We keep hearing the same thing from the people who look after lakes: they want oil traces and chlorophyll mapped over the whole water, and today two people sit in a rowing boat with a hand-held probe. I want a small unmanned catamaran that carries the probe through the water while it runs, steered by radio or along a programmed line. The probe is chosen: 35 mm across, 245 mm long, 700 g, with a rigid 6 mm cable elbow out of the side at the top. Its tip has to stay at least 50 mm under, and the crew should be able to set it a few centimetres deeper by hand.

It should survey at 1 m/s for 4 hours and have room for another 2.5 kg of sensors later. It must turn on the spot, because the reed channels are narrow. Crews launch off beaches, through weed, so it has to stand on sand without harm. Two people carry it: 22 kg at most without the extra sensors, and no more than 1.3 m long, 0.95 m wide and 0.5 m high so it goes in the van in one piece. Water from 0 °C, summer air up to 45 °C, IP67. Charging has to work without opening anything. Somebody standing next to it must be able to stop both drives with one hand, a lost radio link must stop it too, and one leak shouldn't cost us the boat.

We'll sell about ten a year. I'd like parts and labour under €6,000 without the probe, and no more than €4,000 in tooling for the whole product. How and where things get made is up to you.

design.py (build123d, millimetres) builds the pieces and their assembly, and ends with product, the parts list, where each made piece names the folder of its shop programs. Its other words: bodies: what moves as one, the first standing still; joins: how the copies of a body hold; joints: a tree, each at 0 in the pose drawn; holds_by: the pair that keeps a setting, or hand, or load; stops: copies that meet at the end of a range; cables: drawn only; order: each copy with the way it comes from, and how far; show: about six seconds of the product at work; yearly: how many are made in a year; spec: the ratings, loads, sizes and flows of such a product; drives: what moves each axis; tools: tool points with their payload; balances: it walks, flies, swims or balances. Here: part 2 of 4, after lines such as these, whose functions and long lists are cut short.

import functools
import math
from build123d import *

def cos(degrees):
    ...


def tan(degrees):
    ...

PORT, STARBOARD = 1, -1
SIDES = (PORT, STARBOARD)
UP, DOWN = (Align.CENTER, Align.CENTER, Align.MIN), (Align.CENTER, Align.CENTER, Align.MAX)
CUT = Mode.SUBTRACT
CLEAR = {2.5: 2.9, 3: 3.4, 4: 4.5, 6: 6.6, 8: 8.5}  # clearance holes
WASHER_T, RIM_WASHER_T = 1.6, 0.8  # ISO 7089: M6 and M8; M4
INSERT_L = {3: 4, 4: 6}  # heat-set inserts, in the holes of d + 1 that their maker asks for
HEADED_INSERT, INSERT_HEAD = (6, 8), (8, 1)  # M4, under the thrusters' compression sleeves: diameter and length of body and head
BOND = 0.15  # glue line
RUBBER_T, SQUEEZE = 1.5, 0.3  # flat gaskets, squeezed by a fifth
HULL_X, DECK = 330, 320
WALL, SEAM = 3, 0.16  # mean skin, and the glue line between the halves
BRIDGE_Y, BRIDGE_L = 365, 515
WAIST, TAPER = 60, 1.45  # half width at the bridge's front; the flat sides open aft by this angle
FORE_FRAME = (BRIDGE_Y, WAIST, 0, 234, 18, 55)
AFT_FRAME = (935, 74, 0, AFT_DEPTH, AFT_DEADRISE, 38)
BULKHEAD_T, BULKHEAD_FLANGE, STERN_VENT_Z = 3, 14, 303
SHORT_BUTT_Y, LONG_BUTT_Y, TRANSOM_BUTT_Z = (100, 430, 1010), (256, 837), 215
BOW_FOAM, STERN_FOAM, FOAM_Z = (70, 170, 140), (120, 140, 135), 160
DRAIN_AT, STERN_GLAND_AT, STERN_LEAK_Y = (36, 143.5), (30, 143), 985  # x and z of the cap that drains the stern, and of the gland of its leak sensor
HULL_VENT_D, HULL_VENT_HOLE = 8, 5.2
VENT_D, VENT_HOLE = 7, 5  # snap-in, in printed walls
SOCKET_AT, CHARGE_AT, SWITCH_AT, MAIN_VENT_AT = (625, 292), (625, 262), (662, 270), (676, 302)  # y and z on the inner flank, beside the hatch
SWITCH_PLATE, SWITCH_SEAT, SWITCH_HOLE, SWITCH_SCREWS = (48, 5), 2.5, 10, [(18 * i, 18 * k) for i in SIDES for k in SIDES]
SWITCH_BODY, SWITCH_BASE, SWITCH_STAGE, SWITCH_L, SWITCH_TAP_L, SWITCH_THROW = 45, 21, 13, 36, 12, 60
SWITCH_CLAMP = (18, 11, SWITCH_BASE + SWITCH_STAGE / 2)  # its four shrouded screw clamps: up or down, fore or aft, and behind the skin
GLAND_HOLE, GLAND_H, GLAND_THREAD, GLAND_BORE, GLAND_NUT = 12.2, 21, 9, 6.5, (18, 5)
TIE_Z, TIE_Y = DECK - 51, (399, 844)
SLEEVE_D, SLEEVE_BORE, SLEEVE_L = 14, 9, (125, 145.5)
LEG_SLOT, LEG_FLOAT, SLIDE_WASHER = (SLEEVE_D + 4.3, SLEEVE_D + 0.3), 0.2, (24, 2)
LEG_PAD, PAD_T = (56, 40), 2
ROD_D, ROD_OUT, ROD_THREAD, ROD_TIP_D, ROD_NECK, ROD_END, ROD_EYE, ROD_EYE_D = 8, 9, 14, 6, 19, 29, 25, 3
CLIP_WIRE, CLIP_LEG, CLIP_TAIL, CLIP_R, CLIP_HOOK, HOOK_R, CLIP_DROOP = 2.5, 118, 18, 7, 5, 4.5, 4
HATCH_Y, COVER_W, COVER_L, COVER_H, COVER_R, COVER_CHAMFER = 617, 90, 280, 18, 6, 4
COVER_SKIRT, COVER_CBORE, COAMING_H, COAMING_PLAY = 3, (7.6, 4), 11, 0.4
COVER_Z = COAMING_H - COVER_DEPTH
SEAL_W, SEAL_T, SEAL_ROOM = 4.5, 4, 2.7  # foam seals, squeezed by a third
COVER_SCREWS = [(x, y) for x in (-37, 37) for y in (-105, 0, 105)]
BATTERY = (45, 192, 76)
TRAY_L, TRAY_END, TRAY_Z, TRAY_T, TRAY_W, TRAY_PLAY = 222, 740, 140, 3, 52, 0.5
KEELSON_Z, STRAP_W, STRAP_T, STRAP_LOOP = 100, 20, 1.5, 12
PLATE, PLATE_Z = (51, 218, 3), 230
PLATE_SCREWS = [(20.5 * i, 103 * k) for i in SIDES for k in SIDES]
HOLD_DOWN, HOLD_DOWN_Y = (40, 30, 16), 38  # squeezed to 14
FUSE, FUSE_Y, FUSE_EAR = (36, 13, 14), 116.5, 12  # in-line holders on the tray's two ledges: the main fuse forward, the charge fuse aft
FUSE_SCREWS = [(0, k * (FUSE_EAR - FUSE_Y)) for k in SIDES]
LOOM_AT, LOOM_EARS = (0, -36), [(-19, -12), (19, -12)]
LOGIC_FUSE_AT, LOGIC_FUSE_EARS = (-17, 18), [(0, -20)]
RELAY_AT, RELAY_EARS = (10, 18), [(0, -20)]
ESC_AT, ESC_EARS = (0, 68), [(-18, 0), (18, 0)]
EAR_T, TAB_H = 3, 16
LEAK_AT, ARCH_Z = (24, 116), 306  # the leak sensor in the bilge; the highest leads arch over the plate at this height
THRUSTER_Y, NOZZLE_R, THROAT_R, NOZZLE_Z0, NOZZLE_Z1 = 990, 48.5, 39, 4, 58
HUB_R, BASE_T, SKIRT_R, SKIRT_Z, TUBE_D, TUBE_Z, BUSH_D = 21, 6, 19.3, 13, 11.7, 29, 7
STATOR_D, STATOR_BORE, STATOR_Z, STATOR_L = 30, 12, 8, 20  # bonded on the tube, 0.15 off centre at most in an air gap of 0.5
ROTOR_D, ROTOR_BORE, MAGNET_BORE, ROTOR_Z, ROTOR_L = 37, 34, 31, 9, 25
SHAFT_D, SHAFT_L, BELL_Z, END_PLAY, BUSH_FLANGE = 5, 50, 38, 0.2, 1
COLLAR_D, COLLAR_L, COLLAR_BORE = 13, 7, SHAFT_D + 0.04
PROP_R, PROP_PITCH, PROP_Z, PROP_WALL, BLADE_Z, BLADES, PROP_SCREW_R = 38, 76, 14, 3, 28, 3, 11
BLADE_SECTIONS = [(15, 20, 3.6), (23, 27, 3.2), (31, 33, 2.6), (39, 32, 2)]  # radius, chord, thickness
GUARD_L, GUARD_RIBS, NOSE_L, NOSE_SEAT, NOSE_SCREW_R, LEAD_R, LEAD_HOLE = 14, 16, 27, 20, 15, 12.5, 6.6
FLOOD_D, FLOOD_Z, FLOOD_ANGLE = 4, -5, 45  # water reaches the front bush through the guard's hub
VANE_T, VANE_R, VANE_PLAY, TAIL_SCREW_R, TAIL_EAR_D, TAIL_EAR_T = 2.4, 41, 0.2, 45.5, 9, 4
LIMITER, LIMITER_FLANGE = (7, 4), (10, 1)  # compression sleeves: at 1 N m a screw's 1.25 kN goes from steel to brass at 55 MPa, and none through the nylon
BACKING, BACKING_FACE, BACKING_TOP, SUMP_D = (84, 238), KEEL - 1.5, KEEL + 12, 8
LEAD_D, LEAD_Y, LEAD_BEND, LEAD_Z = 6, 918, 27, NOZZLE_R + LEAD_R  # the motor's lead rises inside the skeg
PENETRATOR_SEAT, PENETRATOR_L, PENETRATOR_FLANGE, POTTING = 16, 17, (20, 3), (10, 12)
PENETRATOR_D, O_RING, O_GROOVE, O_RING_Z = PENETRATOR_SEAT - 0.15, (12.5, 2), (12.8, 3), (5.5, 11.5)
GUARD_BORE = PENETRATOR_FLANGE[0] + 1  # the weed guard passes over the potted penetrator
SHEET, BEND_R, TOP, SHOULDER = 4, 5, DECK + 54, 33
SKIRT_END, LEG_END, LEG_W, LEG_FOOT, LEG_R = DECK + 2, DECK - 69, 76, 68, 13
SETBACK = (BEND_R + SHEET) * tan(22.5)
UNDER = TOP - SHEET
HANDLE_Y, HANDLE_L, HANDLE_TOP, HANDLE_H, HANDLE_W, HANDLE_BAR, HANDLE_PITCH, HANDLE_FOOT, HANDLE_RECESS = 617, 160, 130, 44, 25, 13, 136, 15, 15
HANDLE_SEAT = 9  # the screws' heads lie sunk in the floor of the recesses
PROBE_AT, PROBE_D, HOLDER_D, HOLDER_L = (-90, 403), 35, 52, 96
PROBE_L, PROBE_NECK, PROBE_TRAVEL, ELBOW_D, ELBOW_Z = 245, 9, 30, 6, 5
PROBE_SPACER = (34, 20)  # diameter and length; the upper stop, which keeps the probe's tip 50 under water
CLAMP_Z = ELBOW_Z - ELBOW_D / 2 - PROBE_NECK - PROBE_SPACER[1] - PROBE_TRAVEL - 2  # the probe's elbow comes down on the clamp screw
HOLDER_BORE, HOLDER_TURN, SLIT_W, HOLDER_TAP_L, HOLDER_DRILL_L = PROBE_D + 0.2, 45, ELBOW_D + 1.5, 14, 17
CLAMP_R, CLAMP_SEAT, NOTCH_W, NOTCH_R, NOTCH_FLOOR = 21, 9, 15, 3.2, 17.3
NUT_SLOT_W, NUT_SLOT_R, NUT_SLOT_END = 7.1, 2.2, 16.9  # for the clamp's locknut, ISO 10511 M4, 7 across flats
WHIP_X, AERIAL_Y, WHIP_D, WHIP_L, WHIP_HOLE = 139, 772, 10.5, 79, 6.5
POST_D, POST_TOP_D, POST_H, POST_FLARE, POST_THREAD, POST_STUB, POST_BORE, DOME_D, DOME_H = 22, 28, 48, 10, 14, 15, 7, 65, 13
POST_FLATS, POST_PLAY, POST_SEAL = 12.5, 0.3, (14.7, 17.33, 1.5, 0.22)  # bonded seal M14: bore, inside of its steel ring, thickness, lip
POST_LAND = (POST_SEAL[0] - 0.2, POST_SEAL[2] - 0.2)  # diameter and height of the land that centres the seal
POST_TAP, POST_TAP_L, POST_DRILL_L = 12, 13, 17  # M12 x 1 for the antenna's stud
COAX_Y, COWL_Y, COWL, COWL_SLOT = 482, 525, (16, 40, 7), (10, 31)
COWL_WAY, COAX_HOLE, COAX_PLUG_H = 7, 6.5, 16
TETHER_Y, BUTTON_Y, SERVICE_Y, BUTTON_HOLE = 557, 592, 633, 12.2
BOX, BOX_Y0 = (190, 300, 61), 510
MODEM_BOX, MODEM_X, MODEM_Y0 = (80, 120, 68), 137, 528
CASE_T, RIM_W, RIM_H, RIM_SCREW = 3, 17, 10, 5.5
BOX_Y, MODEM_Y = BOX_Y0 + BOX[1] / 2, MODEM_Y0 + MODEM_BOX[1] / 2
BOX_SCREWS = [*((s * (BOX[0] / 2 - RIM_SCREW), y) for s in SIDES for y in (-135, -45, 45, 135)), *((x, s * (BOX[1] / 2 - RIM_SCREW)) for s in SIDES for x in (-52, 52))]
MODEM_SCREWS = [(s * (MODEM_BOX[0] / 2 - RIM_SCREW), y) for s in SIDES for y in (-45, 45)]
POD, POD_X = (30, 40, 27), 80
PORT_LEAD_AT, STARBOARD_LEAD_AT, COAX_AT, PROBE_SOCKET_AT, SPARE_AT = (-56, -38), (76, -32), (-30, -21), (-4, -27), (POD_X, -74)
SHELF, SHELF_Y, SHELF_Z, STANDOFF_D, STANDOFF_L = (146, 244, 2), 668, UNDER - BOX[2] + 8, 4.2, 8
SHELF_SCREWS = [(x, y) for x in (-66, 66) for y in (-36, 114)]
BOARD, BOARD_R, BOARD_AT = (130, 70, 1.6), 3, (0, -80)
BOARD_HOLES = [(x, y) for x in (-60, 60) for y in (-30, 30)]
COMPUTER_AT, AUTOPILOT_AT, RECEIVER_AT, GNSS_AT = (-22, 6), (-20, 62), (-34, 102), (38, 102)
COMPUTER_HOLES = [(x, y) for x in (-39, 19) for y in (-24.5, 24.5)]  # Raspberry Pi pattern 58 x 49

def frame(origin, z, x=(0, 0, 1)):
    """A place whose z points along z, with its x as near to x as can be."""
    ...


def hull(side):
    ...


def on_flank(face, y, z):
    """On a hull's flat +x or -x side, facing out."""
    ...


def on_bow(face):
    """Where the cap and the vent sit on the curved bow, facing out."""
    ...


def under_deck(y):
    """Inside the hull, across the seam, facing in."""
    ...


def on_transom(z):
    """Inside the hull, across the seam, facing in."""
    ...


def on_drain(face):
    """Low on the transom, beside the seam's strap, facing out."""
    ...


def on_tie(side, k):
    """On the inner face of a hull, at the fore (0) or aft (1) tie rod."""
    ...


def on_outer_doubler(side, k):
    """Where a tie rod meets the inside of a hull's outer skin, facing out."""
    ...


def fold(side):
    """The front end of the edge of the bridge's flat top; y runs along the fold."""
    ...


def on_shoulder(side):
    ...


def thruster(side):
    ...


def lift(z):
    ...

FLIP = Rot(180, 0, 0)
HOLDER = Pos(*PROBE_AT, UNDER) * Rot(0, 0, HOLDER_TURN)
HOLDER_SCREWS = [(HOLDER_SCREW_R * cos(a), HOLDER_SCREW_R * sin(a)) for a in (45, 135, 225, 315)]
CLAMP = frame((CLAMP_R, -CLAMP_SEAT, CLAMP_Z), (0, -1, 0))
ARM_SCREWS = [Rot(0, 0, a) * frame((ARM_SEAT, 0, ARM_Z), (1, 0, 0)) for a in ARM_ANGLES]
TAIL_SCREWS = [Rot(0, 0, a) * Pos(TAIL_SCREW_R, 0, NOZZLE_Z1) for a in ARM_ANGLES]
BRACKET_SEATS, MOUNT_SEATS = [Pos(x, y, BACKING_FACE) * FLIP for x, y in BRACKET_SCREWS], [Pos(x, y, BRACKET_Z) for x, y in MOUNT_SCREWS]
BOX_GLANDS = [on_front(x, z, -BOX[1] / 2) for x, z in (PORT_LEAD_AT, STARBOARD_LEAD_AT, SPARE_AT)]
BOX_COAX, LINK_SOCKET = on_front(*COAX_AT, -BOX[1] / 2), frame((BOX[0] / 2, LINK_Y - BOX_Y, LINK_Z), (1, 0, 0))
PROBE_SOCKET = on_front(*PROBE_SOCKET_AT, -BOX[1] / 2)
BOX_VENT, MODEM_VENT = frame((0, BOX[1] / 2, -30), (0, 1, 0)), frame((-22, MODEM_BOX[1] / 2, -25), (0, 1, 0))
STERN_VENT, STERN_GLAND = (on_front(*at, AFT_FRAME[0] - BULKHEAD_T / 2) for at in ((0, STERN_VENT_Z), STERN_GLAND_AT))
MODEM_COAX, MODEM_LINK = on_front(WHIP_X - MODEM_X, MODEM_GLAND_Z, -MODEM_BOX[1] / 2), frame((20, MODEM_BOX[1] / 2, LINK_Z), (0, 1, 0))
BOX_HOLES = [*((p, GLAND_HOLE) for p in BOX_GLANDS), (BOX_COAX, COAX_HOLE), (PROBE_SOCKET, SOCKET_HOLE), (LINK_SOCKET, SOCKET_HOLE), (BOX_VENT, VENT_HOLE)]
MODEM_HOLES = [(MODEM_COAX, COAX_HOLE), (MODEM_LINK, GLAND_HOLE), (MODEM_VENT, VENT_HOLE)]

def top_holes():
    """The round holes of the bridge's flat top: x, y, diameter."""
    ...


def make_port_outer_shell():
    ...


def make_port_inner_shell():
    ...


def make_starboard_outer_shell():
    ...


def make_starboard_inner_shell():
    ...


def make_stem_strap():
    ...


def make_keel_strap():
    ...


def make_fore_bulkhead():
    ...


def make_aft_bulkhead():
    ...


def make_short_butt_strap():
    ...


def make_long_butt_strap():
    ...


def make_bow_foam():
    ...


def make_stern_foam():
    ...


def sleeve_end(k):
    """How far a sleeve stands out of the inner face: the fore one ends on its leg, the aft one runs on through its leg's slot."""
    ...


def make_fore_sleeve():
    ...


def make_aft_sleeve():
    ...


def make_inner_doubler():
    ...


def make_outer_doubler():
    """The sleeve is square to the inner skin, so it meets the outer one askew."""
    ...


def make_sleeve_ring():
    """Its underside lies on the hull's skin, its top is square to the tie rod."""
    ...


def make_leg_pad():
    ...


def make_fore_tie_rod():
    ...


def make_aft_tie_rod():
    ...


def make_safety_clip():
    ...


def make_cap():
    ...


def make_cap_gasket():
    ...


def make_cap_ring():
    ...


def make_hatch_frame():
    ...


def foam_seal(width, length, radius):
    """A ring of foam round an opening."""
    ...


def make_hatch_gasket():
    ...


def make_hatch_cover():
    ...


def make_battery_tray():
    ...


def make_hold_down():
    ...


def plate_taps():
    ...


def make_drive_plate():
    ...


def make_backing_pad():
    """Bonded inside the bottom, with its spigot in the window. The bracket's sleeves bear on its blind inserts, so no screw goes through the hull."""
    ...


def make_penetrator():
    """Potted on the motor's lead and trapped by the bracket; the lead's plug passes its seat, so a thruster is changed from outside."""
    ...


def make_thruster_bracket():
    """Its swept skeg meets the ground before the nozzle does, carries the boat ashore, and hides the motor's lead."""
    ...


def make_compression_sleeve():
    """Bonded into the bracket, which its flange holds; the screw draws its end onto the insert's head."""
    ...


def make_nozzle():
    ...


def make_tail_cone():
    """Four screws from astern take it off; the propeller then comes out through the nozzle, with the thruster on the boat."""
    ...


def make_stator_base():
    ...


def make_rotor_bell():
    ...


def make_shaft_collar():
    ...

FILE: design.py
def propeller(hand):
    with BuildPart(mode=Mode.PRIVATE) as blade:
        for radius, chord, thickness in BLADE_SECTIONS:
            pitch_angle = math.degrees(math.atan(PROP_PITCH / (2 * math.pi * radius)))
            with BuildSketch(Plane(Plane.YZ.offset(radius).location * Pos(0, BLADE_Z) * Rot(0, 0, pitch_angle))):
                with BuildLine():  # the same both ways, to go ahead and astern
                    for s in SIDES:
                        ThreePointArc((-chord / 2, s * 0.45), (0, s * thickness / 2), (chord / 2, s * 0.45))
                        Line((s * chord / 2, -0.45), (s * chord / 2, 0.45))
                make_face()
        loft()
        Cylinder(PROP_R, 2 * BELL_Z, align=UP, rotation=(0, 0, 180), mode=Mode.INTERSECT)
    with BuildPart() as screw:
        with Locations(lift(PROP_Z)):
            Cylinder(HUB_R, BELL_Z + PROP_WALL - PROP_Z, align=UP, rotation=(0, 0, 60))
        with PolarLocations(0, BLADES):
            add(blade.part)
        Cylinder(ROTOR_D / 2 + 0.15, BELL_Z, align=UP, mode=CUT)
        with Locations(*((0, s * PROP_SCREW_R, BELL_Z) for s in SIDES)):
            Hole(CLEAR[3] / 2)
        if hand < 0:
            mirror(about=Plane.XZ, mode=Mode.REPLACE)
    return screw.part


def make_right_propeller():
    return propeller(1)


def make_left_propeller():
    return propeller(-1)


def make_weed_guard():
    with BuildPart(mode=Mode.PRIVATE) as rib:
        with BuildSketch(Plane.XZ):
            Polygon((HUB_R - 1, 0.5 - GUARD_L), (NOZZLE_R - 2, -1), (NOZZLE_R - 2, 3), (HUB_R - 1, 6 - GUARD_L), align=None)
        extrude(amount=0.9, both=True)
    with BuildPart() as guard:
        Cylinder(HUB_R, GUARD_L, align=DOWN)
        with BuildSketch(Plane.XZ):  # middle and outer ring
            with Locations((33, -5)):
                Rectangle(1.8, 6)
            with Locations((NOZZLE_R - 2.5, 1)):
                RectangleRounded(3.5, 5, 1)
        revolve(axis=Axis.Z)
        with PolarLocations(0, GUARD_RIBS, 180 / GUARD_RIBS):
            add(rib.part)
        Hole(GUARD_BORE / 2)
        with Locations(*((0, s * NOSE_SCREW_R) for s in SIDES)):
            Hole(CLEAR[3] / 2)
        with BuildSketch():  # notch for the motor's lead, open to the bore
            SlotCenterPoint((LEAD_R / 2, 0), (LEAD_R, 0), LEAD_HOLE)
        extrude(amount=-GUARD_L, mode=CUT)
        with Locations(Rot(0, 0, FLOOD_ANGLE) * frame((0, 0, FLOOD_Z), (1, 0, 0))):  # flood holes: water comes in below, air leaves above
            Cylinder(FLOOD_D / 2, 2 * HUB_R + 1, mode=CUT)
    return guard.part


def make_nose_cone():
    with BuildPart() as cone:
        with BuildSketch(Plane.XZ):
            with Locations((0, -GUARD_L)):
                Ellipse(HUB_R, NOSE_L)
                Rectangle(HUB_R, NOSE_L, align=(Align.MIN, Align.MAX), mode=Mode.INTERSECT)
        revolve(axis=Axis.Z)
        with Locations(lift(-GUARD_L)):  # pilot in the guard
            Cylinder(GUARD_BORE / 2 - 0.2, 1.2, align=UP)
        with Locations(*(Pos(0, s * NOSE_SCREW_R, -GUARD_L - NOSE_L) * FLIP for s in SIDES)):
            CounterBoreHole(CLEAR[3] / 2, 3.1, GUARD_L + NOSE_L - NOSE_SEAT)
        with BuildSketch():  # notch for the motor's lead, open upward
            SlotCenterPoint((HUB_R, 0), (LEAD_R, 0), LEAD_HOLE)
        extrude(amount=-GUARD_L - NOSE_L, mode=CUT)
    return cone.part


# ---------------------------------------------------------------- bridge

def leg_outline():
    """The lower edge of a side, from front to aft: along the fold, height."""
    fore = [(0, LEG_END), (LEG_FOOT, LEG_END), (LEG_W, SKIRT_END)]
    return [*fore, *((BRIDGE_L - u, z) for u, z in reversed(fore))]


def tie_stations():
    return [(y - BRIDGE_Y) / cos(TAPER) for y in TIE_Y]


def post_section(play):
    """The antenna post's stub; its two flats keep it from turning in the bridge."""
    with BuildSketch(mode=Mode.PRIVATE) as section:
        Circle((POST_THREAD + play) / 2)
        Rectangle(POST_FLATS + play, 2 * POST_THREAD, mode=Mode.INTERSECT)
    return section.sketch


def make_bridge():
    knee = TOP - SHOULDER - SETBACK
    with BuildPart(mode=Mode.PRIVATE) as side:  # shoulder, skirt and two legs, from the fold
        with BuildSketch(Plane.XZ):
            with BuildLine():
                ins = SHEET * tan(22.5)
                FilletPolyline((-1, 0), (SETBACK, 0), (SETBACK + SHOULDER, -SHOULDER), (SETBACK + SHOULDER, knee - TOP - 1), radius=BEND_R + SHEET)
                FilletPolyline((-1, -SHEET), (SETBACK - ins, -SHEET), (SETBACK + SHOULDER - SHEET, -SHOULDER - ins), (SETBACK + SHOULDER - SHEET, knee - TOP - 1), radius=BEND_R)
                Line((-1, 0), (-1, -SHEET))
                Line((SETBACK + SHOULDER, knee - TOP - 1), (SETBACK + SHOULDER - SHEET, knee - TOP - 1))
            make_face()
        extrude(amount=-BRIDGE_L)
        split(bisect_by=Plane.YZ)
        with BuildSketch(Plane.YZ.offset(SETBACK + SHOULDER)):
            with BuildLine():
                FilletPolyline((0, knee - TOP), *((u, z - TOP) for u, z in leg_outline()), (BRIDGE_L, knee - TOP), radius=LEG_R)
                Line((0, knee - TOP), (BRIDGE_L, knee - TOP))
            make_face()
            fore, aft = tie_stations()
            with Locations((fore, TIE_Z - TOP)):
                Circle(CLEAR[8] / 2, mode=CUT)
            with Locations((aft, TIE_Z - TOP)):
                SlotOverall(*LEG_SLOT, mode=CUT)
        extrude(amount=SHEET, dir=(-1, 0, 0))
    with BuildPart() as bridge:
        add(fold(PORT) * side.part)
        with Locations(*(on_shoulder(PORT) * Pos(s * HANDLE_PITCH / 2, 0) for s in SIDES)):
            Hole(CLEAR[6] / 2, 2 * SHEET)
        mirror(about=Plane.YZ)
        with BuildSketch(Plane.XY.offset(UNDER)):
            corners = [(fold(s) * Pos(0, u)).position for s, u in ((PORT, 0), (PORT, BRIDGE_L), (STARBOARD, BRIDGE_L), (STARBOARD, 0))]
            Polygon(*((p.X, p.Y) for p in corners), align=None)
            for x, y, diameter in top_holes():
                with Locations((x, y)):
                    Circle(diameter / 2, mode=CUT)
            with Locations((0, AERIAL_Y)):
                add(post_section(POST_PLAY), mode=CUT)
            with Locations((-WHIP_X, COWL_Y)):
                SlotOverall(COWL_SLOT[1], COWL_SLOT[0], rotation=90, mode=CUT)
        extrude(amount=SHEET)
        with Locations(*(HOLDER * Pos(x, y, SHEET) for x, y in HOLDER_SCREWS)):
            CounterSinkHole(CLEAR[4] / 2, 4.5, SHEET + 1, 90)
    return bridge.part


def make_handle():
    with BuildPart() as handle:
        with BuildSketch(Plane.XZ):
            with BuildLine():
                end, top, gap = HANDLE_L / 2, HANDLE_TOP / 2, HANDLE_PITCH / 2 - 12
                FilletPolyline((-end, 0), (-end, HANDLE_FOOT), (-top, HANDLE_H), (top, HANDLE_H), (end, HANDLE_FOOT), (end, 0), radius=20)
                FilletPolyline((-gap, 0), (-gap, HANDLE_FOOT), (8 - gap, HANDLE_H - HANDLE_BAR), (gap - 8, HANDLE_H - HANDLE_BAR), (gap, HANDLE_FOOT), (gap, 0), radius=8)
                Line((-end, 0), (-gap, 0))
                Line((gap, 0), (end, 0))
            make_face()
        extrude(amount=HANDLE_W / 2, both=True)
        fillet([e for f in handle.faces().filter_by(Plane.XZ) for e in f.edges() if e.center().Z > 0.1], 3)
        with BuildSketch(Plane.XY.offset(HANDLE_FOOT)):  # recesses over the screws, open toward the ends
            with Locations(*((s * end, 0) for s in SIDES)):
                SlotCenterToCenter(HANDLE_L - HANDLE_PITCH, HANDLE_RECESS)
        extrude(amount=HANDLE_H, mode=CUT)
        with Locations(*((s * HANDLE_PITCH / 2, 0, HANDLE_FOOT) for s in SIDES)):
            CounterBoreHole(CLEAR[6] / 2, 6.5, HANDLE_FOOT - HANDLE_SEAT, HANDLE_FOOT)
    return handle.part


def make_probe_holder():
    with BuildPart() as holder:
        Cylinder(HOLDER_D / 2, HOLDER_L, align=DOWN)
        Hole(HOLDER_BORE / 2)
        chamfer(holder.faces().sort_by(Axis.Z)[0].edges(), 1)
        with BuildSketch(Plane.YZ):  # the clamp screw draws the slit together, and the probe's elbow slides in it
            Rectangle(SLIT_W, HOLDER_L, align=(Align.CENTER, Align.MAX))
        extrude(amount=HOLDER_D, mode=CUT)
        with BuildSketch(Plane.YZ.offset(NOTCH_FLOOR)):  # a notch seats the screw's head
            with Locations((-CLAMP_SEAT - HOLDER_D / 2, CLAMP_Z)):
                RectangleRounded(HOLDER_D, NOTCH_W, NOTCH_R)
        extrude(amount=HOLDER_D, mode=CUT)
        with BuildSketch(Plane.XZ.offset(-CLAMP_SEAT)):  # a slot holds the locknut by two flats, so that a hex key alone works the clamp
            with Locations((NUT_SLOT_END + HOLDER_D / 2, CLAMP_Z)):
                RectangleRounded(HOLDER_D, NUT_SLOT_W, NUT_SLOT_R)
        extrude(amount=-HOLDER_D, mode=CUT)
        with Locations(CLAMP):
            Hole(CLEAR[4] / 2, 2 * CLAMP_SEAT + 1)
        with Locations(*HOLDER_SCREWS):
            CounterBoreHole(1.65, 2, HOLDER_TAP_L, HOLDER_DRILL_L)
    return holder.part


def make_probe_spacer():
    """Glued under the bridge, in the top of the holder's bore."""
    with BuildPart() as spacer:
        Cylinder(PROBE_SPACER[0] / 2, PROBE_SPACER[1], align=DOWN)
    return spacer.part


def make_antenna_post():
    with BuildPart() as post:
        with BuildSketch(Plane.XZ):
            stub, bore, land, step = POST_THREAD / 2, POST_BORE / 2, POST_LAND[0] / 2, -POST_LAND[1]
            Polygon((bore, -POST_STUB), (stub - 1.2, -POST_STUB), (stub, 1.2 - POST_STUB), (stub, step), (land, step + land - stub), (land, 0), (POST_D / 2, 0), (POST_D / 2, POST_H - POST_FLARE),
                    (POST_TOP_D / 2, POST_H - 2), (POST_TOP_D / 2, POST_H), (bore, POST_H), align=None)
        revolve(axis=Axis.Z)
        with Locations(*((s * (POST_FLATS + POST_THREAD) / 2, 0, step) for s in SIDES)):
            Box(POST_THREAD, POST_THREAD, POST_STUB, align=DOWN, mode=CUT)
        with Locations(lift(POST_H)):
            CounterBoreHole((POST_TAP - 1) / 2, POST_TAP / 2, POST_TAP_L, POST_DRILL_L)
    return post.part


def make_cable_cowl():
    width, length, height = COWL
    with BuildPart() as cowl:
        with BuildSketch():
            SlotOverall(length, width, rotation=90)
        extrude(amount=height)
        fillet(cowl.faces().sort_by(Axis.Z)[-1].edges(), 3)
        with BuildSketch():
            with Locations((0, 10)):
                SlotOverall(length + 10, COWL_WAY, rotation=90)
        extrude(amount=height - 2, mode=CUT)
        with BuildSketch():  # lines the bridge's slot, as a grommet would
            SlotOverall(COWL_SLOT[1] - 0.5, COWL_SLOT[0] - 0.5, rotation=90)
            SlotOverall(COWL_SLOT[1] - COWL_SLOT[0] + COWL_WAY, COWL_WAY, rotation=90, mode=CUT)
        extrude(amount=-SHEET)
    return cowl.part


def seal_line(size):
    """The inside of a case's gasket."""
    return size[0] - 2 * RIM_W + 4, size[1] - 2 * RIM_W + 4, 6


def case(size, screws):
    """A tub that hangs under the bridge, with a gasket's groove and blind inserts in its rim."""
    width, length, height = size
    with BuildPart(mode=Mode.PRIVATE) as tub:
        with BuildSketch():
            RectangleRounded(width, length, 4)
        extrude(amount=-height)
        with BuildSketch(Plane.XY.offset(-RIM_H)):
            RectangleRounded(width - 2 * CASE_T, length - 2 * CASE_T, 2)
        extrude(amount=RIM_H + CASE_T - height, mode=CUT)
        with BuildSketch():
            RectangleRounded(width - 2 * RIM_W, length - 2 * RIM_W, 4)
        extrude(amount=-RIM_H, mode=CUT)
        with BuildSketch():
            w, l, r = seal_line(size)
            RectangleRounded(w + 2 * SEAL_W + 1, l + 2 * SEAL_W + 1, r + SEAL_W + 0.5)
            RectangleRounded(w - 1, l - 1, r - 0.5, mode=CUT)
        extrude(amount=-SEAL_ROOM, mode=CUT)
        with Locations(*screws):
            Hole(2.5, 8)
    return tub.part


def make_electronics_box():
    with BuildPart() as box:
        add(case(BOX, BOX_SCREWS))
        with Locations((POD_X, (POD[1] - BOX[1]) / 2, CASE_T - BOX[2])):  # pod for the spare sensor's gland
            with BuildSketch(Plane.XY.offset(CASE_T - BOX[2])):
                with Locations((POD_X, (POD[1] - BOX[1]) / 2)):
                    RectangleRounded(*POD[:2], 4)
            extrude(amount=-POD[2] - CASE_T)
            Box(GLAND_HOLE + 2, POD[1] - 2 * CASE_T, POD[2] - 3, align=DOWN, mode=CUT)
        with Locations((POD_X, CASE_T - BOX[1] / 2, SPARE_AT[1] - GLAND_NUT[0] / 2 / cos(30) - 0.3)):  # the locknut drops into this slot, which holds it by its flats
            Box(GLAND_NUT[0] + 0.5, GLAND_NUT[1] + 1, POD[2], align=(Align.CENTER, Align.MIN, Align.MIN), mode=CUT)
        with Locations(*((x, SHELF_Y - BOX_Y + y, SHELF_Z - UNDER) for x, y in SHELF_SCREWS)):
            Cylinder(5, SHELF_Z - UNDER + BOX[2] - 1, align=DOWN)
            Hole(2, 5.5)
        for place, diameter in BOX_HOLES:
            with Locations(place):
                Hole(diameter / 2, CASE_T + 1)
    return box.part


def make_modem_housing():
    with BuildPart() as housing:
        add(case(MODEM_BOX, MODEM_SCREWS))
        for place, diameter in MODEM_HOLES:
            with Locations(place):
                Hole(diameter / 2, CASE_T + 1)
    return housing.part


def make_box_gasket():
    return foam_seal(*seal_line(BOX))


def make_modem_gasket():
    return foam_seal(*seal_line(MODEM_BOX))


def shelf_standoffs():
    return [(at[0] + x, at[1] + y) for at, holes in ((BOARD_AT, BOARD_HOLES), (COMPUTER_AT, COMPUTER_HOLES)) for x, y in holes]


def make_board_shelf():
    with BuildPart() as shelf:
        with BuildSketch():
            RectangleRounded(*SHELF[:2], 5)
            with Locations(*SHELF_SCREWS):
                Circle(CLEAR[3] / 2, mode=CUT)
            with Locations(*shelf_standoffs()):
                Circle(STANDOFF_D / 2, mode=CUT)
        extrude(amount=SHELF[2])
    return shelf.part


def make_main_board():
    with BuildPart() as board:
        with BuildSketch():
            RectangleRounded(*BOARD[:2], BOARD_R)
            with Locations(*BOARD_HOLES):
                Circle(1.6, mode=CUT)
        extrude(amount=BOARD[2])
    return board.part


# ---------------------------------------------------------------- bought parts

def ring(outside, bore, z0, z1):
    with BuildPart() as part:
        with BuildSketch(Plane.XY.offset(z0)):
            Circle(outside / 2)
            if bore:
                Circle(bore / 2, mode=CUT)
        extrude(amount=z1 - z0)
    return part.part


def turned(outline, hexagon=None):
    """A part turned from (r, z) points; hexagon: across flats, from z, to z."""
    with BuildPart() as part:
        with BuildSketch(Plane.XZ):
            Polygon(*outline, align=None)
        revolve(axis=Axis.Z)
        if hexagon:
            with BuildSketch(Plane.XY.offset(hexagon[1])):
                Circle(hexagon[0])
                RegularPolygon(hexagon[0] / 2, 6, major_radius=False, mode=CUT)
            extrude(amount=hexagon[2] - hexagon[1], mode=CUT)
    return part.part


def screw(d, length, head, socket):
    """head: its (r, z) points from the shank to the top; socket: the key's size."""
    top = head[-1][1]
    with BuildPart() as part:
        with BuildSketch(Plane.XZ):
            Polygon((0, -length), (0.4 * d, -length), (d / 2, 0.1 * d - length), *head, (0, top), align=None)
        revolve(axis=Axis.Z)
        with BuildSketch(Plane.XY.offset(top)):
            RegularPolygon(socket / 2, 6, major_radius=False)
        extrude(amount=-0.45 * d, mode=CUT)
    return part.part


def make_cap_screw(d, length):
    r, key = {2.5: (2.25, 2), 3: (2.75, 2.5), 4: (3.5, 3), 6: (5, 5)}[d]
    return screw(d, length, [(d / 2, 0), (r, 0), (r, 0.9 * d), (r - 0.1 * d, d)], key)


def make_button_screw(d, length, key):
    return screw(d, length, [(d / 2, 0), (0.95 * d, 0), (0.95 * d, 0.1 * d), (0.73 * d, 0.4 * d), (0.43 * d, 0.55 * d)], key)


def make_tail_screw():
    """ISO 7380-2, with a collar of 6.9: 0.25 N m puts 15 MPa on the ear."""
    return screw(3, 8, [(1.5, 0), (3.45, 0), (3.45, 0.7), (2.6, 0.7), (2.1, 1.3), (1.3, 1.65)], 2)


def make_holder_screw():
    return screw(4, 16, [(2, -2.48), (4.48, 0)], 2.5)


def make_arm_screw():
    return screw(2.9, 9.5, [(1.45, 0), (2.75, 0), (2.75, 1.4), (1.8, 2.4)], 2)


def make_set_screw():
    return screw(3, 4, [(1.5, 0)], 1.5)


def make_nut(d, flats, height, collar=0.0):
    r, corner = flats / 2, flats / 2 / cos(30) + 0.01
    top = [(r - 0.4, height), (r - 1, height + collar), (d / 2, height + collar)] if collar else [(d / 2, height)]
    return turned([(d / 2, 0), (r - 0.1, 0), (corner, 0.6), (corner, height - 0.6), (r - 0.1, height), *top], (flats, 0, height))


def make_insert(d):
    return ring(d + 1, d, -INSERT_L[d], 0)


def make_headed_insert():
    (body, length), (head, height) = HEADED_INSERT, INSERT_HEAD  # its knurl, 0.4 larger, melts into the hole's wall
    return turned([(2, -length), (body / 2, -length), (body / 2, -height), (head / 2, -height), (head / 2, 0), (2, 0)])


def make_potting():
    """Cast round the motor's lead; it seals the lead and keeps it off the steel."""
    with BuildPart() as potting:
        Cylinder(POTTING[0] / 2 - 0.02, POTTING[1], align=DOWN)
        Cylinder(LEAD_HOLE / 2 - 0.02, PENETRATOR_L + PENETRATOR_FLANGE[1], align=DOWN)
        Hole(LEAD_D / 2)
    return potting.part


def make_o_ring():
    with BuildPart() as o_ring:
        Torus(sum(O_RING) / 2, O_RING[1] / 2)
    return o_ring.part


def make_post_seal_lip():
    bore, web, thickness, lip = POST_SEAL
    r, w = bore / 2, web / 2 - 0.01
    crest = [(r + 0.25 * (w - r), -lip), (r + 0.5 * (w - r), -lip), (w, 0)]
    return turned([(r, 0.3 * thickness), *crest, *((x, thickness - z) for x, z in reversed(crest)), (r, 0.7 * thickness)])


def make_gland():
    bore, end = GLAND_BORE / 2, -GLAND_THREAD
    return turned([(bore, end), (5.3, end), (6, end + 0.7), (6, 0), (8.7, 0), (8.7, 5), (6.2, 5), (6.2, 6), (8.7, 6), (8.7, 13.5), (7.2, 13.5), (6.9, 17), (4.7, GLAND_H), (bore, GLAND_H)], (15, 0, 13.5))


def make_gland_plug():
    r = GLAND_BORE / 2 + 0.04
    return turned([(0, -15), (r - 0.5, -15), (r, -14), (r, 0), (4.2, 0), (4.2, 1.5), (0, 1.5)])


def make_coax_socket():
    """SMA bulkhead socket, 1/4-36 UNS, IEC 61169-15."""
    return turned([(0, -12), (2, -12), (2, -8), (3.175, -8), (3.175, 0), (5.5, 0), (5.5, 2), (3.175, 2), (3.175, 7), (0, 7)])


def make_coax_plug():
    return turned([(0, 7), (3.175, 7), (3.175, 2), (6, 2), (6, 10), (4.5, 13), (2.5, COAX_PLUG_H), (0, COAX_PLUG_H)])


def make_main_switch():
    """Behind the skin: the indexing part, then the stage of contacts, whose clamps lie 22 apart in pockets of their own."""
    up, along, depth = SWITCH_CLAMP
    with BuildPart() as switch:
        with BuildSketch():
            RectangleRounded(SWITCH_BODY, SWITCH_BODY, 4)
        extrude(amount=-SWITCH_BASE - SWITCH_STAGE)
        with BuildSketch():  # end cover
            RectangleRounded(SWITCH_BODY - 6, SWITCH_BODY - 6, 3)
        extrude(amount=-SWITCH_L)
        with Locations(*((i * SWITCH_BODY / 2, k * along, -depth) for i in SIDES for k in SIDES)):
            Box(SWITCH_BODY - 2 * up, 9, SWITCH_STAGE - 3, mode=CUT)
        with Locations(*SWITCH_SCREWS):
            Hole(2, SWITCH_TAP_L)
        Cylinder(3, WALL + RUBBER_T - SQUEEZE, align=UP)  # shaft
    return switch.part


def make_switch_plate():
    """The front plate with its knob, at RUN."""
    size, thickness = SWITCH_PLATE
    with BuildPart() as plate:
        with BuildSketch():
            RectangleRounded(size, size, 3)
        extrude(amount=thickness)
        chamfer(plate.faces().sort_by(Axis.Z)[-1].edges(), 0.6)
        with Locations(lift(thickness)):
            with Locations(*SWITCH_SCREWS):
                CounterBoreHole(CLEAR[4] / 2, 4.1, thickness - SWITCH_SEAT)
            with PolarLocations(17.5, 3, -SWITCH_THROW, 2 * SWITCH_THROW, endpoint=True):  # marks of RUN, OFF and CHARGE
                Box(3, 1, 0.8, mode=CUT)
            Cylinder(14.5, 3, align=UP)
        with BuildSketch(Plane.XY.offset(thickness + 3)):
            SlotOverall(34, 8, rotation=SWITCH_THROW)
        extrude(amount=17, taper=3)
    return plate.part


def make_switch_gasket():
    """It seals on the skin, round the shaft and round each screw."""
    with BuildPart() as gasket:
        with BuildSketch():
            RectangleRounded(SWITCH_PLATE[0], SWITCH_PLATE[0], 3)
            Circle(3, mode=CUT)
            with Locations(*SWITCH_SCREWS):
                Circle(2, mode=CUT)
        extrude(amount=RUBBER_T)
    return gasket.part


def make_socket():
    """M12 A-coded socket, IEC 61076-2-101."""
    return turned([(0, -19), (4, -19), (4, -15), (8, -15), (8, 0), (10, 0), (10, 4), (6, 4), (6, -5), (0, -5)])


def make_angled_plug():
    with BuildPart() as plug:
        add(turned([(0, -4.5), (6, -4.5), (6, 4), (10, 4), (10, 10), (9.5, 10), (9.5, 29), (7.5, 31), (0, 31)]))
        with Locations(frame((0, 0, 21.5), (1, 0, 0))):
            Cone(8.5, 6, 29, align=UP)
    return plug.part


def make_straight_plug():
    return turned([(0, -4.5), (6, -4.5), (6, 4), (7.5, 4), (7.5, 14), (6, 16), (4.5, 30), (3.5, 46), (0, 46)])


def make_socket_cap():
    return turned([(0, -4.5), (6, -4.5), (6, 4), (11, 4), (11, 18), (2, 18), (2, 22), (0, 22)])


def make_vent():
    r, barb = VENT_HOLE / 2, -WALL - 0.2
    return turned([(0, barb - 2), (r - 0.4, barb - 2), (r + 0.35, barb), (r, barb), (r, 0), (VENT_D / 2, 0), (VENT_D / 2, 0.6), (2.5, 1.2), (0, 1.2)])


def make_hull_vent():
    return turned([(0, -9), (2.5, -9), (2.5, 0), (HULL_VENT_D / 2, 0), (HULL_VENT_D / 2, 1.2), (3, 2), (0, 2)])


def make_stop_button():
    return turned([(0, -22), (5, -22), (5, -12), (6, -12), (6, 0), (8.5, 0), (8.5, 4), (5.5, 6), (5.5, 11), (4, 12), (0, 12)])


def make_tether_stud():
    return turned([(0, -10), (2, -10), (2, 0), (5, 0), (5, 4), (3, 7), (2, 16), (0, 16)])


def make_whip():
    r = WHIP_D / 2
    return turned([(0, -12), (3, -12), (3, 0), (r + 0.5, 0), (r + 0.5, 6), (r, 7), (r - 0.5, WHIP_L - 3), (r - 1.2, WHIP_L - 1), (2, WHIP_L), (0, WHIP_L)])

def make_satellite_antenna():
    with BuildPart() as dome:
        with BuildSketch(Plane.XZ):
            with BuildLine():
                r = DOME_D / 2 - 4
                Polyline((0, DOME_H), (0, -10), (6, -10), (6, 0), (POST_TOP_D / 2 + 2, 0))
                FilletPolyline((POST_TOP_D / 2 + 2, 0), (r + 1, 3), (r + 1, DOME_H - 2), (0, DOME_H), radius=4)
            make_face()
        revolve(axis=Axis.Z)
        with Locations(frame((r - 4, 0, 7), (1, 0, 0))):  # capped test socket
            Cylinder(4, 13, align=UP)
    return dome.part


def make_probe():
    r = PROBE_D / 2
    with BuildPart() as probe:
        add(turned([(0, 30 - PROBE_L), (r - 1, 30 - PROBE_L), (r, 31 - PROBE_L), (r, -1), (r - 1, 0), (5, 0), (4.5, PROBE_NECK), (0, PROBE_NECK)]))
        with Locations(frame((0, 0, ELBOW_Z), (1, 0, 0))):  # rigid elbow of the cable
            Cylinder(ELBOW_D / 2, HOLDER_D / 2, align=UP)
        with Locations(lift(30 - PROBE_L)):  # stems of the oil, chlorophyll and temperature sensors
            with PolarLocations(9.5, 3):
                Cylinder(6, 24, align=DOWN)
            Cylinder(2.5, 30, align=DOWN)
        with Locations(lift(-PROBE_L)):  # wiper
            Box(28, 5, 5, align=UP)
    return probe.part


def make_split_ring():
    with BuildPart() as split_ring:
        Torus(10, 0.8)
    return split_ring.part


def make_motor_stator():
    with BuildPart() as stator:
        add(ring(STATOR_D, STATOR_BORE, STATOR_Z, STATOR_Z + STATOR_L))
        with PolarLocations(STATOR_D / 2, 12, 15):  # slots between the teeth
            Box(3, 1.6, 100, mode=CUT)
    return stator.part


def make_motor_rotor():
    with BuildPart() as rotor:
        add(ring(ROTOR_D, ROTOR_BORE, ROTOR_Z, ROTOR_Z + ROTOR_L))
        with PolarLocations(MAGNET_BORE / 2, 14):  # magnets
            with Locations(lift(ROTOR_Z + 1)):
                Box(2, 5.4, 17, align=(Align.MIN, Align.CENTER, Align.MIN))
    return rotor.part


def make_shaft():
    return turned([(0, 0), (2, 0), (SHAFT_D / 2, 0.5), (SHAFT_D / 2, SHAFT_L - 0.5), (2, SHAFT_L), (0, SHAFT_L)])


def make_bush():
    bore = SHAFT_D / 2 + 0.03
    return turned([(bore, -4), (BUSH_D / 2 - 0.3, -4), (BUSH_D / 2, -3.5), (BUSH_D / 2, 0), (5.5, 0), (5.5, BUSH_FLANGE), (bore, BUSH_FLANGE)])


def module(size, ears=(), tabs=()):
    """A potted or cased unit, with screw ears, and 6.3 mm tabs inside their insulated push-on receptacles."""
    with BuildPart() as unit:
        with BuildSketch():
            RectangleRounded(*size[:2], 2)
        extrude(amount=size[2])
        for x, y in ears:
            with BuildSketch():
                with Locations((x / 2, y / 2)):
                    Rectangle(abs(x) + 9, abs(y) + 9)
            extrude(amount=EAR_T)
        for x, y in ears:
            with Locations((x, y, EAR_T)):
                Hole(CLEAR[3] / 2)
        for x, y in tabs:
            with Locations((x, y, size[2])):
                Box(8, 4.5, TAB_H, align=UP)
    return unit.part


BATTERY_PLUG, BATTERY_PLUG_H, POLE_X = Pos(0, 20 - BATTERY[1] / 2, BATTERY[2]), 24, 5.5
LOOM, LOOM_PLUG, LOOM_POLES = (48, 14, 16), (46, 10, 16), [7.62 * (k - 2.5) for k in range(6)]
RELAY, RELAY_TABS = (26, 28, 25), [(0, -8), (0, 8), (-8, 0), (8, 0)]  # ISO 7588: 30, 87, and the coil's 85 and 86
LOGIC_FUSE, LOGIC_FUSE_TABS = (12, 30, 14), [(0, -9), (0, 9)]
ESC, ESC_PADS = (26, 52, 12), [(7, -16), (-7, -16), (-11, -6)]
MOTOR_PLUG = Pos(0, 14, ESC[2])
AUTOPILOT, RECEIVER, GNSS, MODEM, LEAK_SENSOR = (80, 40, 13), (47, 25, 12), (44, 32, 10), (40, 76, 20), (14, 5, 12)


def make_battery():
    with BuildPart() as battery:
        add(module(BATTERY))
        with Locations(BATTERY_PLUG):  # XT90 socket
            Box(21, 10, 8, align=DOWN, mode=CUT)
    return battery.part


def make_battery_plug():
    with BuildPart() as plug:
        Box(21.04, 10.04, 8, align=DOWN)
        Box(23, 12, BATTERY_PLUG_H, align=UP)
        with Locations(*((s * POLE_X, 0, BATTERY_PLUG_H) for s in SIDES)):
            Hole(2.1)
    return plug.part


def make_fuse_holder():
    """A lead is moulded into each end, and a cap covers the blade fuse: no metal is bare."""
    with BuildPart() as holder:
        add(module(FUSE, [(0, FUSE_EAR)]))
        with BuildSketch(Plane.XY.offset(FUSE[2])):
            RectangleRounded(26, FUSE[1] - 2, 2)
        extrude(amount=18)
    return holder.part


def make_loom_socket():
    with BuildPart() as socket:
        add(module(LOOM, LOOM_EARS))
        with Locations(lift(LOOM[2])):
            Box(*LOOM_PLUG[:2], 8, align=DOWN, mode=CUT)
    return socket.part


def make_loom_plug():
    width, length, height = LOOM_PLUG
    with BuildPart() as plug:
        Box(width + 0.04, length + 0.04, 8, align=DOWN)
        Box(width + 1, length + 4, height, align=UP)
    return plug.part


def make_battery_strap():
    """A sling drawn tight round the pack's middle, with a loop to lift it by, which lies flat under the drive plate."""
    width, _, height = BATTERY
    with BuildPart() as strap:
        with BuildSketch(Plane.XZ):
            with Locations((0, height / 2)):
                RectangleRounded(width + 2 * STRAP_T, height + 2 * STRAP_T, STRAP_T)
            with Locations((0, height + STRAP_LOOP / 2)):
                RectangleRounded(width, STRAP_LOOP, 5)
                RectangleRounded(width - 2 * STRAP_T, STRAP_LOOP - 2 * STRAP_T, 5 - STRAP_T, mode=CUT)
            with Locations((0, height / 2)):
                Rectangle(width, height, mode=CUT)
        extrude(amount=STRAP_W / 2, both=True)
    return strap.part


def make_speed_controller():
    with BuildPart() as controller:
        add(module(ESC, ESC_EARS))
        with Locations(MOTOR_PLUG):  # MT60 socket
            Hole(5.5, 8)
    return controller.part


def make_motor_plug():
    return turned([(0, -8), (5.52, -8), (5.52, 0), (6.5, 0), (6.5, 8), (4, 11), (0, 11)])


def make_computer():
    with BuildPart() as computer:
        with BuildSketch():
            RectangleRounded(85, 56, 3)
            with Locations(*COMPUTER_HOLES):
                Circle(1.35, mode=CUT)
        extrude(amount=1.6)
        for x, y, size in ((33, 18, (19, 14, 15)), (33, 0, (19, 14, 15)), (32, -18, (21, 16, 13)), (-10, 24.5, (50, 5, 8)), (-12, 2, (15, 15, 6))):
            with Locations((x, y, 1.6)):
                Box(*size, align=UP)
    return computer.part


def make_cable_clip():
    with BuildPart() as clip:
        Box(18, 18, 2, align=DOWN)
        Box(8, 11, 13, align=DOWN)
        with Locations(lift(-7)):
            Cylinder(3.3, 20, rotation=(0, 90, 0), mode=CUT)
    return clip.part


# ---------------------------------------------------------------- the boat

IN_BOX, IN_MODEM, ON_SHELF = Pos(0, BOX_Y, UNDER), Pos(MODEM_X, MODEM_Y, UNDER), Pos(0, SHELF_Y, SHELF_Z)
CLIPS = [(-170, 545, 0), (-100, 472, 0), (198, 545, 90)]


def on_plate(side, at=(0, 0)):
    return hull(side) * Pos(at[0], HATCH_Y + at[1], PLATE_Z + PLATE[2])


def on_hatch(side):
    return hull(side) * Pos(0, HATCH_Y, DECK)


def on_battery(side):
    return hull(side) * Pos(0, HATCH_Y, TRAY_Z)


def at_tie(side, k):
    return hull(side) * on_tie(side, k)


def inboard(side, at):
    return hull(side) * on_flank(-side, *at)


def on_ledge(side, at):
    return hull(side) * Pos(at[0], HATCH_Y + at[1], PLATE_Z)


def leak_sensors(side):
    """In the battery bay's bilge, and in the stern's sump."""
    return hull(side) * Pos(-side * LEAK_AT[0], HATCH_Y + (TRAY_L + LEAK_SENSOR[1]) / 2, LEAK_AT[1]), hull(side) * Pos(0, STERN_LEAK_Y, BACKING_TOP - SUMP_D)


def hull_caps(side):
    """One opens the bow; the other drains the stern, when the bows are lifted."""
    return hull(side) * on_bow(-side), hull(side) * on_drain(-side)


def on_switch(side):
    """The back of the main switch's front plate."""
    return inboard(side, SWITCH_AT) * lift(RUBBER_T - SQUEEZE)


def at_penetrator(side):
    return hull(side) * Pos(0, LEAD_Y, BACKING_FACE)


def hull_vents(side):
    return hull(side) * on_bow(side), inboard(side, MAIN_VENT_AT)


def eye_turn(side, k):
    """The fore rod's cross hole stands upright; the aft one's lies fore and aft."""
    return Rot(0, 0, k * side * (CLIP_DROOP - 90))


COLLAR_Z = -BUSH_FLANGE - END_PLAY
GLANDS = [*(IN_BOX * p for p in BOX_GLANDS), IN_MODEM * MODEM_LINK]
PORT_GLAND, STARBOARD_GLAND, SPARE_GLAND, MODEM_GLAND = GLANDS
STERN_GLANDS = [hull(s) * STERN_GLAND for s in SIDES]
SERVICE, DECK_COAX = Pos(0, SERVICE_Y, TOP), Pos(WHIP_X, COAX_Y, TOP)
SOCKETS = [*((inboard(s, SOCKET_AT), WALL) for s in SIDES), (IN_BOX * PROBE_SOCKET, CASE_T), (SERVICE, SHEET), (IN_BOX * LINK_SOCKET, CASE_T)]
CHARGE_SOCKETS = [(inboard(s, CHARGE_AT), WALL) for s in SIDES]
COAX_SOCKETS = [(IN_BOX * BOX_COAX, CASE_T), (IN_MODEM * MODEM_COAX, CASE_T), (DECK_COAX, SHEET)]
RIM_SCREWS = [p * Pos(x, y) for p, screws in ((IN_BOX, BOX_SCREWS), (IN_MODEM, MODEM_SCREWS)) for x, y in screws]
TIES = [(s, k) for s in SIDES for k in (0, 1)]

if __name__ == "__main__":
    fore_bulkhead, aft_bulkhead, bow_foam, stern_foam = make_fore_bulkhead(), make_aft_bulkhead(), make_bow_foam(), make_stern_foam()
    short_butt, long_butt, stem_strap, keel_strap = make_short_butt_strap(), make_long_butt_strap(), make_stem_strap(), make_keel_strap()
    fore_sleeve, aft_sleeve, sleeve_ring, leg_pad = make_fore_sleeve(), make_aft_sleeve(), make_sleeve_ring(), make_leg_pad()
    inner_doubler, outer_doubler, slide_washer = make_inner_doubler(), make_outer_doubler(), ring(SLIDE_WASHER[0], 8.4, 0, SLIDE_WASHER[1])
    fore_rod, aft_rod, safety_clip, split_ring = make_fore_tie_rod(), make_aft_tie_rod(), make_safety_clip(), make_split_ring()
    cap, cap_gasket, cap_ring, vent, hull_vent = make_cap(), make_cap_gasket(), make_cap_ring(), make_vent(), make_hull_vent()
    hatch_frame, hatch_gasket, hatch_cover = make_hatch_frame(), make_hatch_gasket(), make_hatch_cover()
    tray, drive_plate, backing_pad, bracket = make_battery_tray(), make_drive_plate(), make_backing_pad(), make_thruster_bracket()
    nozzle, stator_base, bell, collar, guard, nose = make_nozzle(), make_stator_base(), make_rotor_bell(), make_shaft_collar(), make_weed_guard(), make_nose_cone()
    stator, rotor, shaft, bush, tail, limiter = make_motor_stator(), make_motor_rotor(), make_shaft(), make_bush(), make_tail_cone(), make_compression_sleeve()
    battery, battery_plug, strap, hold_down = make_battery(), make_battery_plug(), make_battery_strap(), make_hold_down()
    penetrator, potting, o_ring, motor_plug = make_penetrator(), make_potting(), make_o_ring(), make_motor_plug()
    main_switch, switch_plate, switch_gasket = make_main_switch(), make_switch_plate(), make_switch_gasket()
    fuse, logic_fuse, loom_socket, loom_plug = make_fuse_holder(), module(LOGIC_FUSE, LOGIC_FUSE_EARS, LOGIC_FUSE_TABS), make_loom_socket(), make_loom_plug()
    relay, esc, leak_sensor = module(RELAY, RELAY_EARS, RELAY_TABS), make_speed_controller(), module(LEAK_SENSOR)
    socket_cap, straight_plug, coax_socket, coax_plug = make_socket_cap(), make_straight_plug(), make_coax_socket(), make_coax_plug()
    handle, whip, gland, socket, angled_plug, cable_clip = make_handle(), make_whip(), make_gland(), make_socket(), make_angled_plug(), make_cable_clip()
    insert_m3, insert_m4, headed_insert = make_insert(3), make_insert(4), make_headed_insert()
    standoff_m3, standoff_m25 = ring(STANDOFF_D, 3, 0, STANDOFF_L), ring(STANDOFF_D, 2.5, 0, STANDOFF_L)
    m25x6, m3x6, m3x8, m3x25 = make_cap_screw(2.5, 6), make_cap_screw(3, 6), make_cap_screw(3, 8), make_cap_screw(3, 25)
    m4x10, m4x12, m6x25, propeller_screw = make_cap_screw(4, 10), make_cap_screw(4, 12), make_cap_screw(6, 25), make_button_screw(3, 8, 2)
    holder_screw, arm_screw, set_screw, tail_screw = make_holder_screw(), make_arm_screw(), make_set_screw(), make_tail_screw()
    thruster_screw, switch_screw = make_button_screw(4, 12, 2.5), make_button_screw(4, 16, 2.5)
    head_nut, rod_nut, handle_nut, whip_nut = make_nut(8, 13, 6.8), make_nut(8, 13, 6.8, 2.4), make_nut(6, 10, 5.2, 1.8), make_nut(6, 10, 3.2)
    gland_nut, socket_nut, vent_nut, coax_nut = make_nut(12, *GLAND_NUT), make_nut(16, 19, 3), make_nut(5, 8, 2.5), make_nut(6.35, 8, 2)
    washer_m8, washer_m6, washer_m4 = ring(16, 8.4, 0, WASHER_T), ring(12, 6.4, 0, WASHER_T), ring(9, 4.3, 0, RIM_WASHER_T)

    assembly = Compound(children=[
        make_bridge(),  # Bridge-1
        hull(PORT) * make_port_outer_shell(),  # Port hull outer shell-1
        hull(PORT) * make_port_inner_shell(),  # Port hull inner shell-1
        hull(STARBOARD) * make_starboard_outer_shell(),  # Starboard hull outer shell-1
        hull(STARBOARD) * make_starboard_inner_shell(),  # Starboard hull inner shell-1
        *[hull(s) * stem_strap for s in SIDES],  # Stem strap
        *[hull(s) * keel_strap for s in SIDES],  # Keel strap
        *[hull(s) * fore_bulkhead for s in SIDES],  # Fore bulkhead
        *[hull(s) * aft_bulkhead for s in SIDES],  # Aft bulkhead
        *[hull(s) * Pos(0, FORE_FRAME[0] - BULKHEAD_T / 2, FOAM_Z) * bow_foam for s in SIDES],  # Bow foam
        *[hull(s) * Pos(0, AFT_FRAME[0] + BULKHEAD_T / 2, FOAM_Z) * stern_foam for s in SIDES],  # Stern foam
        *[hull(s) * p * short_butt for s in SIDES for p in (*map(under_deck, SHORT_BUTT_Y), on_transom(TRANSOM_BUTT_Z))],  # Short butt strap
        *[hull(s) * under_deck(y) * long_butt for s in SIDES for y in LONG_BUTT_Y],  # Long butt strap
        *[at_tie(s, 0) * fore_sleeve for s in SIDES],  # Fore sleeve
        *[at_tie(s, 1) * aft_sleeve for s in SIDES],  # Aft sleeve
        *[at_tie(s, k) * lift(-WALL - BOND) * inner_doubler for s, k in TIES],  # Inner doubler
        *[hull(s) * on_outer_doubler(s, k) * outer_doubler for s, k in TIES],  # Outer doubler
        *[at_tie(s, 0) * lift(-SLEEVE_L[0]) * FLIP * Rot(0, 0, 90 + 90 * s) * sleeve_ring for s in SIDES],  # Sleeve ring
        *[p * lift(RUBBER_T - SQUEEZE) * cap for s in SIDES for p in hull_caps(s)],  # Cap
        *[p * lift(-SQUEEZE) * cap_gasket for s in SIDES for p in hull_caps(s)],  # Cap gasket
        *[p * lift(-WALL - BOND) * cap_ring for s in SIDES for p in hull_caps(s)],  # Cap ring
        *[p * vent for p in (*(hull(s) * STERN_VENT for s in SIDES), IN_BOX * BOX_VENT, IN_MODEM * MODEM_VENT)],  # Membrane vent
        *[p * hull_vent for s in SIDES for p in hull_vents(s)],  # Hull vent
        *[p * lift(-WALL) * FLIP * vent_nut for s in SIDES for p in hull_vents(s)],  # Vent nut
        *[inboard(s, SWITCH_AT) * lift(-WALL) * main_switch for s in SIDES],  # Main switch
        *[on_switch(s) * lift(-RUBBER_T) * switch_gasket for s in SIDES],  # Switch gasket
        *[on_switch(s) * switch_plate for s in SIDES],  # Switch plate
        *[on_switch(s) * Pos(x, y, SWITCH_SEAT) * switch_screw for s in SIDES for x, y in SWITCH_SCREWS],  # Switch screw
        *[on_hatch(s) * hatch_frame for s in SIDES],  # Hatch frame
        *[on_hatch(s) * Pos(x, y, COAMING_H) * insert_m4 for s in SIDES for x, y in COVER_SCREWS],  # Hatch insert
        *[on_hatch(s) * lift(COAMING_H - SEAL_ROOM) * hatch_gasket for s in SIDES],  # Hatch gasket
        *[on_hatch(s) * lift(COVER_Z) * hatch_cover for s in SIDES],  # Hatch cover
        *[on_hatch(s) * Pos(x, y, COVER_Z + COVER_H - COVER_CBORE[1]) * m4x10 for s in SIDES for x, y in COVER_SCREWS],  # Hatch screw
        *[hull(s) * tray for s in SIDES],  # Battery tray
        *[on_battery(s) * battery for s in SIDES],  # Battery
        *[on_battery(s) * BATTERY_PLUG * battery_plug for s in SIDES],  # Battery plug
        *[on_battery(s) * strap for s in SIDES],  # Battery strap
        *[p * leak_sensor for s in SIDES for p in leak_sensors(s)],  # Leak sensor
        *[on_plate(s) * lift(-PLATE[2]) * drive_plate for s in SIDES],  # Drive plate
        *[on_plate(s, (0, k * HOLD_DOWN_Y)) * lift(-PLATE[2]) * hold_down for s in SIDES for k in SIDES],  # Hold-down foam
        *[on_ledge(s, at) * insert_m3 for s in SIDES for at in (*PLATE_SCREWS, *FUSE_SCREWS)],  # Tray insert
        *[on_plate(s, at) * m3x8 for s in SIDES for at in PLATE_SCREWS],  # Plate screw
        *[on_ledge(s, (0, -FUSE_Y)) * fuse for s in SIDES],  # Fuse holder
        *[on_ledge(s, (0, FUSE_Y)) * Rot(0, 0, 180) * fuse for s in SIDES],  # Charge fuse holder
        *[on_ledge(s, at) * lift(EAR_T) * m3x8 for s in SIDES for at in FUSE_SCREWS],  # Ledge screw
        *[on_plate(s, LOOM_AT) * loom_socket for s in SIDES],  # Loom socket
        *[on_plate(s, LOOM_AT) * lift(LOOM[2]) * loom_plug for s in SIDES],  # Loom plug
        *[on_plate(s, LOGIC_FUSE_AT) * logic_fuse for s in SIDES],  # Logic fuse holder
        *[on_plate(s, RELAY_AT) * relay for s in SIDES],  # Motor relay
        *[on_plate(s, ESC_AT) * esc for s in SIDES],  # Speed controller
        *[on_plate(s, ESC_AT) * MOTOR_PLUG * motor_plug for s in SIDES],  # Motor plug
        *[on_plate(s, at) * lift(EAR_T) * m3x6 for s in SIDES for at in plate_taps()],  # Unit screw, thread lock
        *[hull(s) * backing_pad for s in SIDES],  # Backing pad
        *[hull(s) * p * headed_insert for s in SIDES for p in BRACKET_SEATS],  # Backing insert
        *[at_penetrator(s) * penetrator for s in SIDES],  # Penetrator
        *[at_penetrator(s) * lift(PENETRATOR_L) * potting for s in SIDES],  # Potting
        *[at_penetrator(s) * lift(z) * o_ring for s in SIDES for z in O_RING_Z],  # Penetrator O-ring
        *[hull(s) * bracket for s in SIDES],  # Thruster bracket
        *[hull(s) * p * limiter for s in SIDES for p in (*BRACKET_SEATS, *MOUNT_SEATS)],  # Compression sleeve
        *[hull(s) * p * lift(LIMITER[1] + LIMITER_FLANGE[1]) * thruster_screw for s in SIDES for p in BRACKET_SEATS],  # Bracket screw, thread lock
        *[hull(s) * p * lift(LIMITER[1] + LIMITER_FLANGE[1]) * thruster_screw for s in SIDES for p in MOUNT_SEATS],  # Mount screw, thread lock
        *[hull(s) * p * headed_insert for s in SIDES for p in MOUNT_SEATS],  # Nozzle insert
        *[thruster(s) * nozzle for s in SIDES],  # Nozzle
        *[thruster(s) * tail for s in SIDES],  # Tail cone
        *[thruster(s) * p * insert_m3 for s in SIDES for p in TAIL_SCREWS],  # Tail insert
        *[thruster(s) * p * lift(TAIL_EAR_T) * tail_screw for s in SIDES for p in TAIL_SCREWS],  # Tail screw, thread lock
        *[thruster(s) * stator_base for s in SIDES],  # Stator base
        *[thruster(s) * p * arm_screw for s in SIDES for p in ARM_SCREWS],  # Arm screw
        *[thruster(s) * p * bush for s in SIDES for p in (FLIP, lift(TUBE_Z))],  # Shaft bush
        *[thruster(s) * stator for s in SIDES],  # Motor stator
        *[thruster(s) * rotor for s in SIDES],  # Motor rotor
        *[thruster(s) * bell for s in SIDES],  # Rotor bell
        *[thruster(s) * lift(BELL_Z - SHAFT_L) * shaft for s in SIDES],  # Rotor shaft
        *[thruster(s) * lift(COLLAR_Z) * collar for s in SIDES],  # Shaft collar
        *[thruster(s) * frame((COLLAR_D / 2, 0, COLLAR_Z - COLLAR_L / 2), (1, 0, 0)) * set_screw for s in SIDES],  # Collar screw, thread lock
        thruster(PORT) * make_left_propeller(),  # Left-hand propeller-1
        thruster(STARBOARD) * make_right_propeller(),  # Right-hand propeller-1
        *[thruster(s) * Pos(0, k * PROP_SCREW_R, BELL_Z + PROP_WALL) * propeller_screw for s in SIDES for k in SIDES],  # Hub screw, thread lock
        *[thruster(s) * guard for s in SIDES],  # Weed guard
        *[thruster(s) * nose for s in SIDES],  # Nose cone
        *[thruster(s) * Pos(0, k * NOSE_SCREW_R) * FLIP * insert_m3 for s in SIDES for k in SIDES],  # Base insert
        *[thruster(s) * Pos(0, k * NOSE_SCREW_R, -NOSE_SEAT) * FLIP * m3x25 for s in SIDES for k in SIDES],  # Nose screw, thread lock
        *[at_tie(s, k) * leg_pad for s, k in TIES],  # Leg pad
        *[at_tie(s, 0) * fore_rod for s in SIDES],  # Fore tie rod
        *[at_tie(s, 1) * eye_turn(s, 1) * aft_rod for s in SIDES],  # Aft tie rod
        *[at_tie(s, k) * lift(-SLEEVE_L[k]) * FLIP * washer_m8 for s, k in TIES],  # Head washer
        *[at_tie(s, k) * lift(-SLEEVE_L[k] - WASHER_T) * FLIP * head_nut for s, k in TIES],  # Head nut, thread lock
        *[at_tie(s, 0) * lift(PAD_T + SHEET) * washer_m8 for s in SIDES],  # Rod washer
        *[at_tie(s, 1) * lift(sleeve_end(1)) * slide_washer for s in SIDES],  # Slide washer
        *[at_tie(s, k) * lift(z) * rod_nut for s in SIDES for k, z in enumerate((PAD_T + SHEET + WASHER_T, sleeve_end(1) + SLIDE_WASHER[1]))],  # Rod nut
        *[at_tie(s, 0) * Pos(0, s * 9.7, ROD_EYE) * split_ring for s in SIDES],  # Split ring
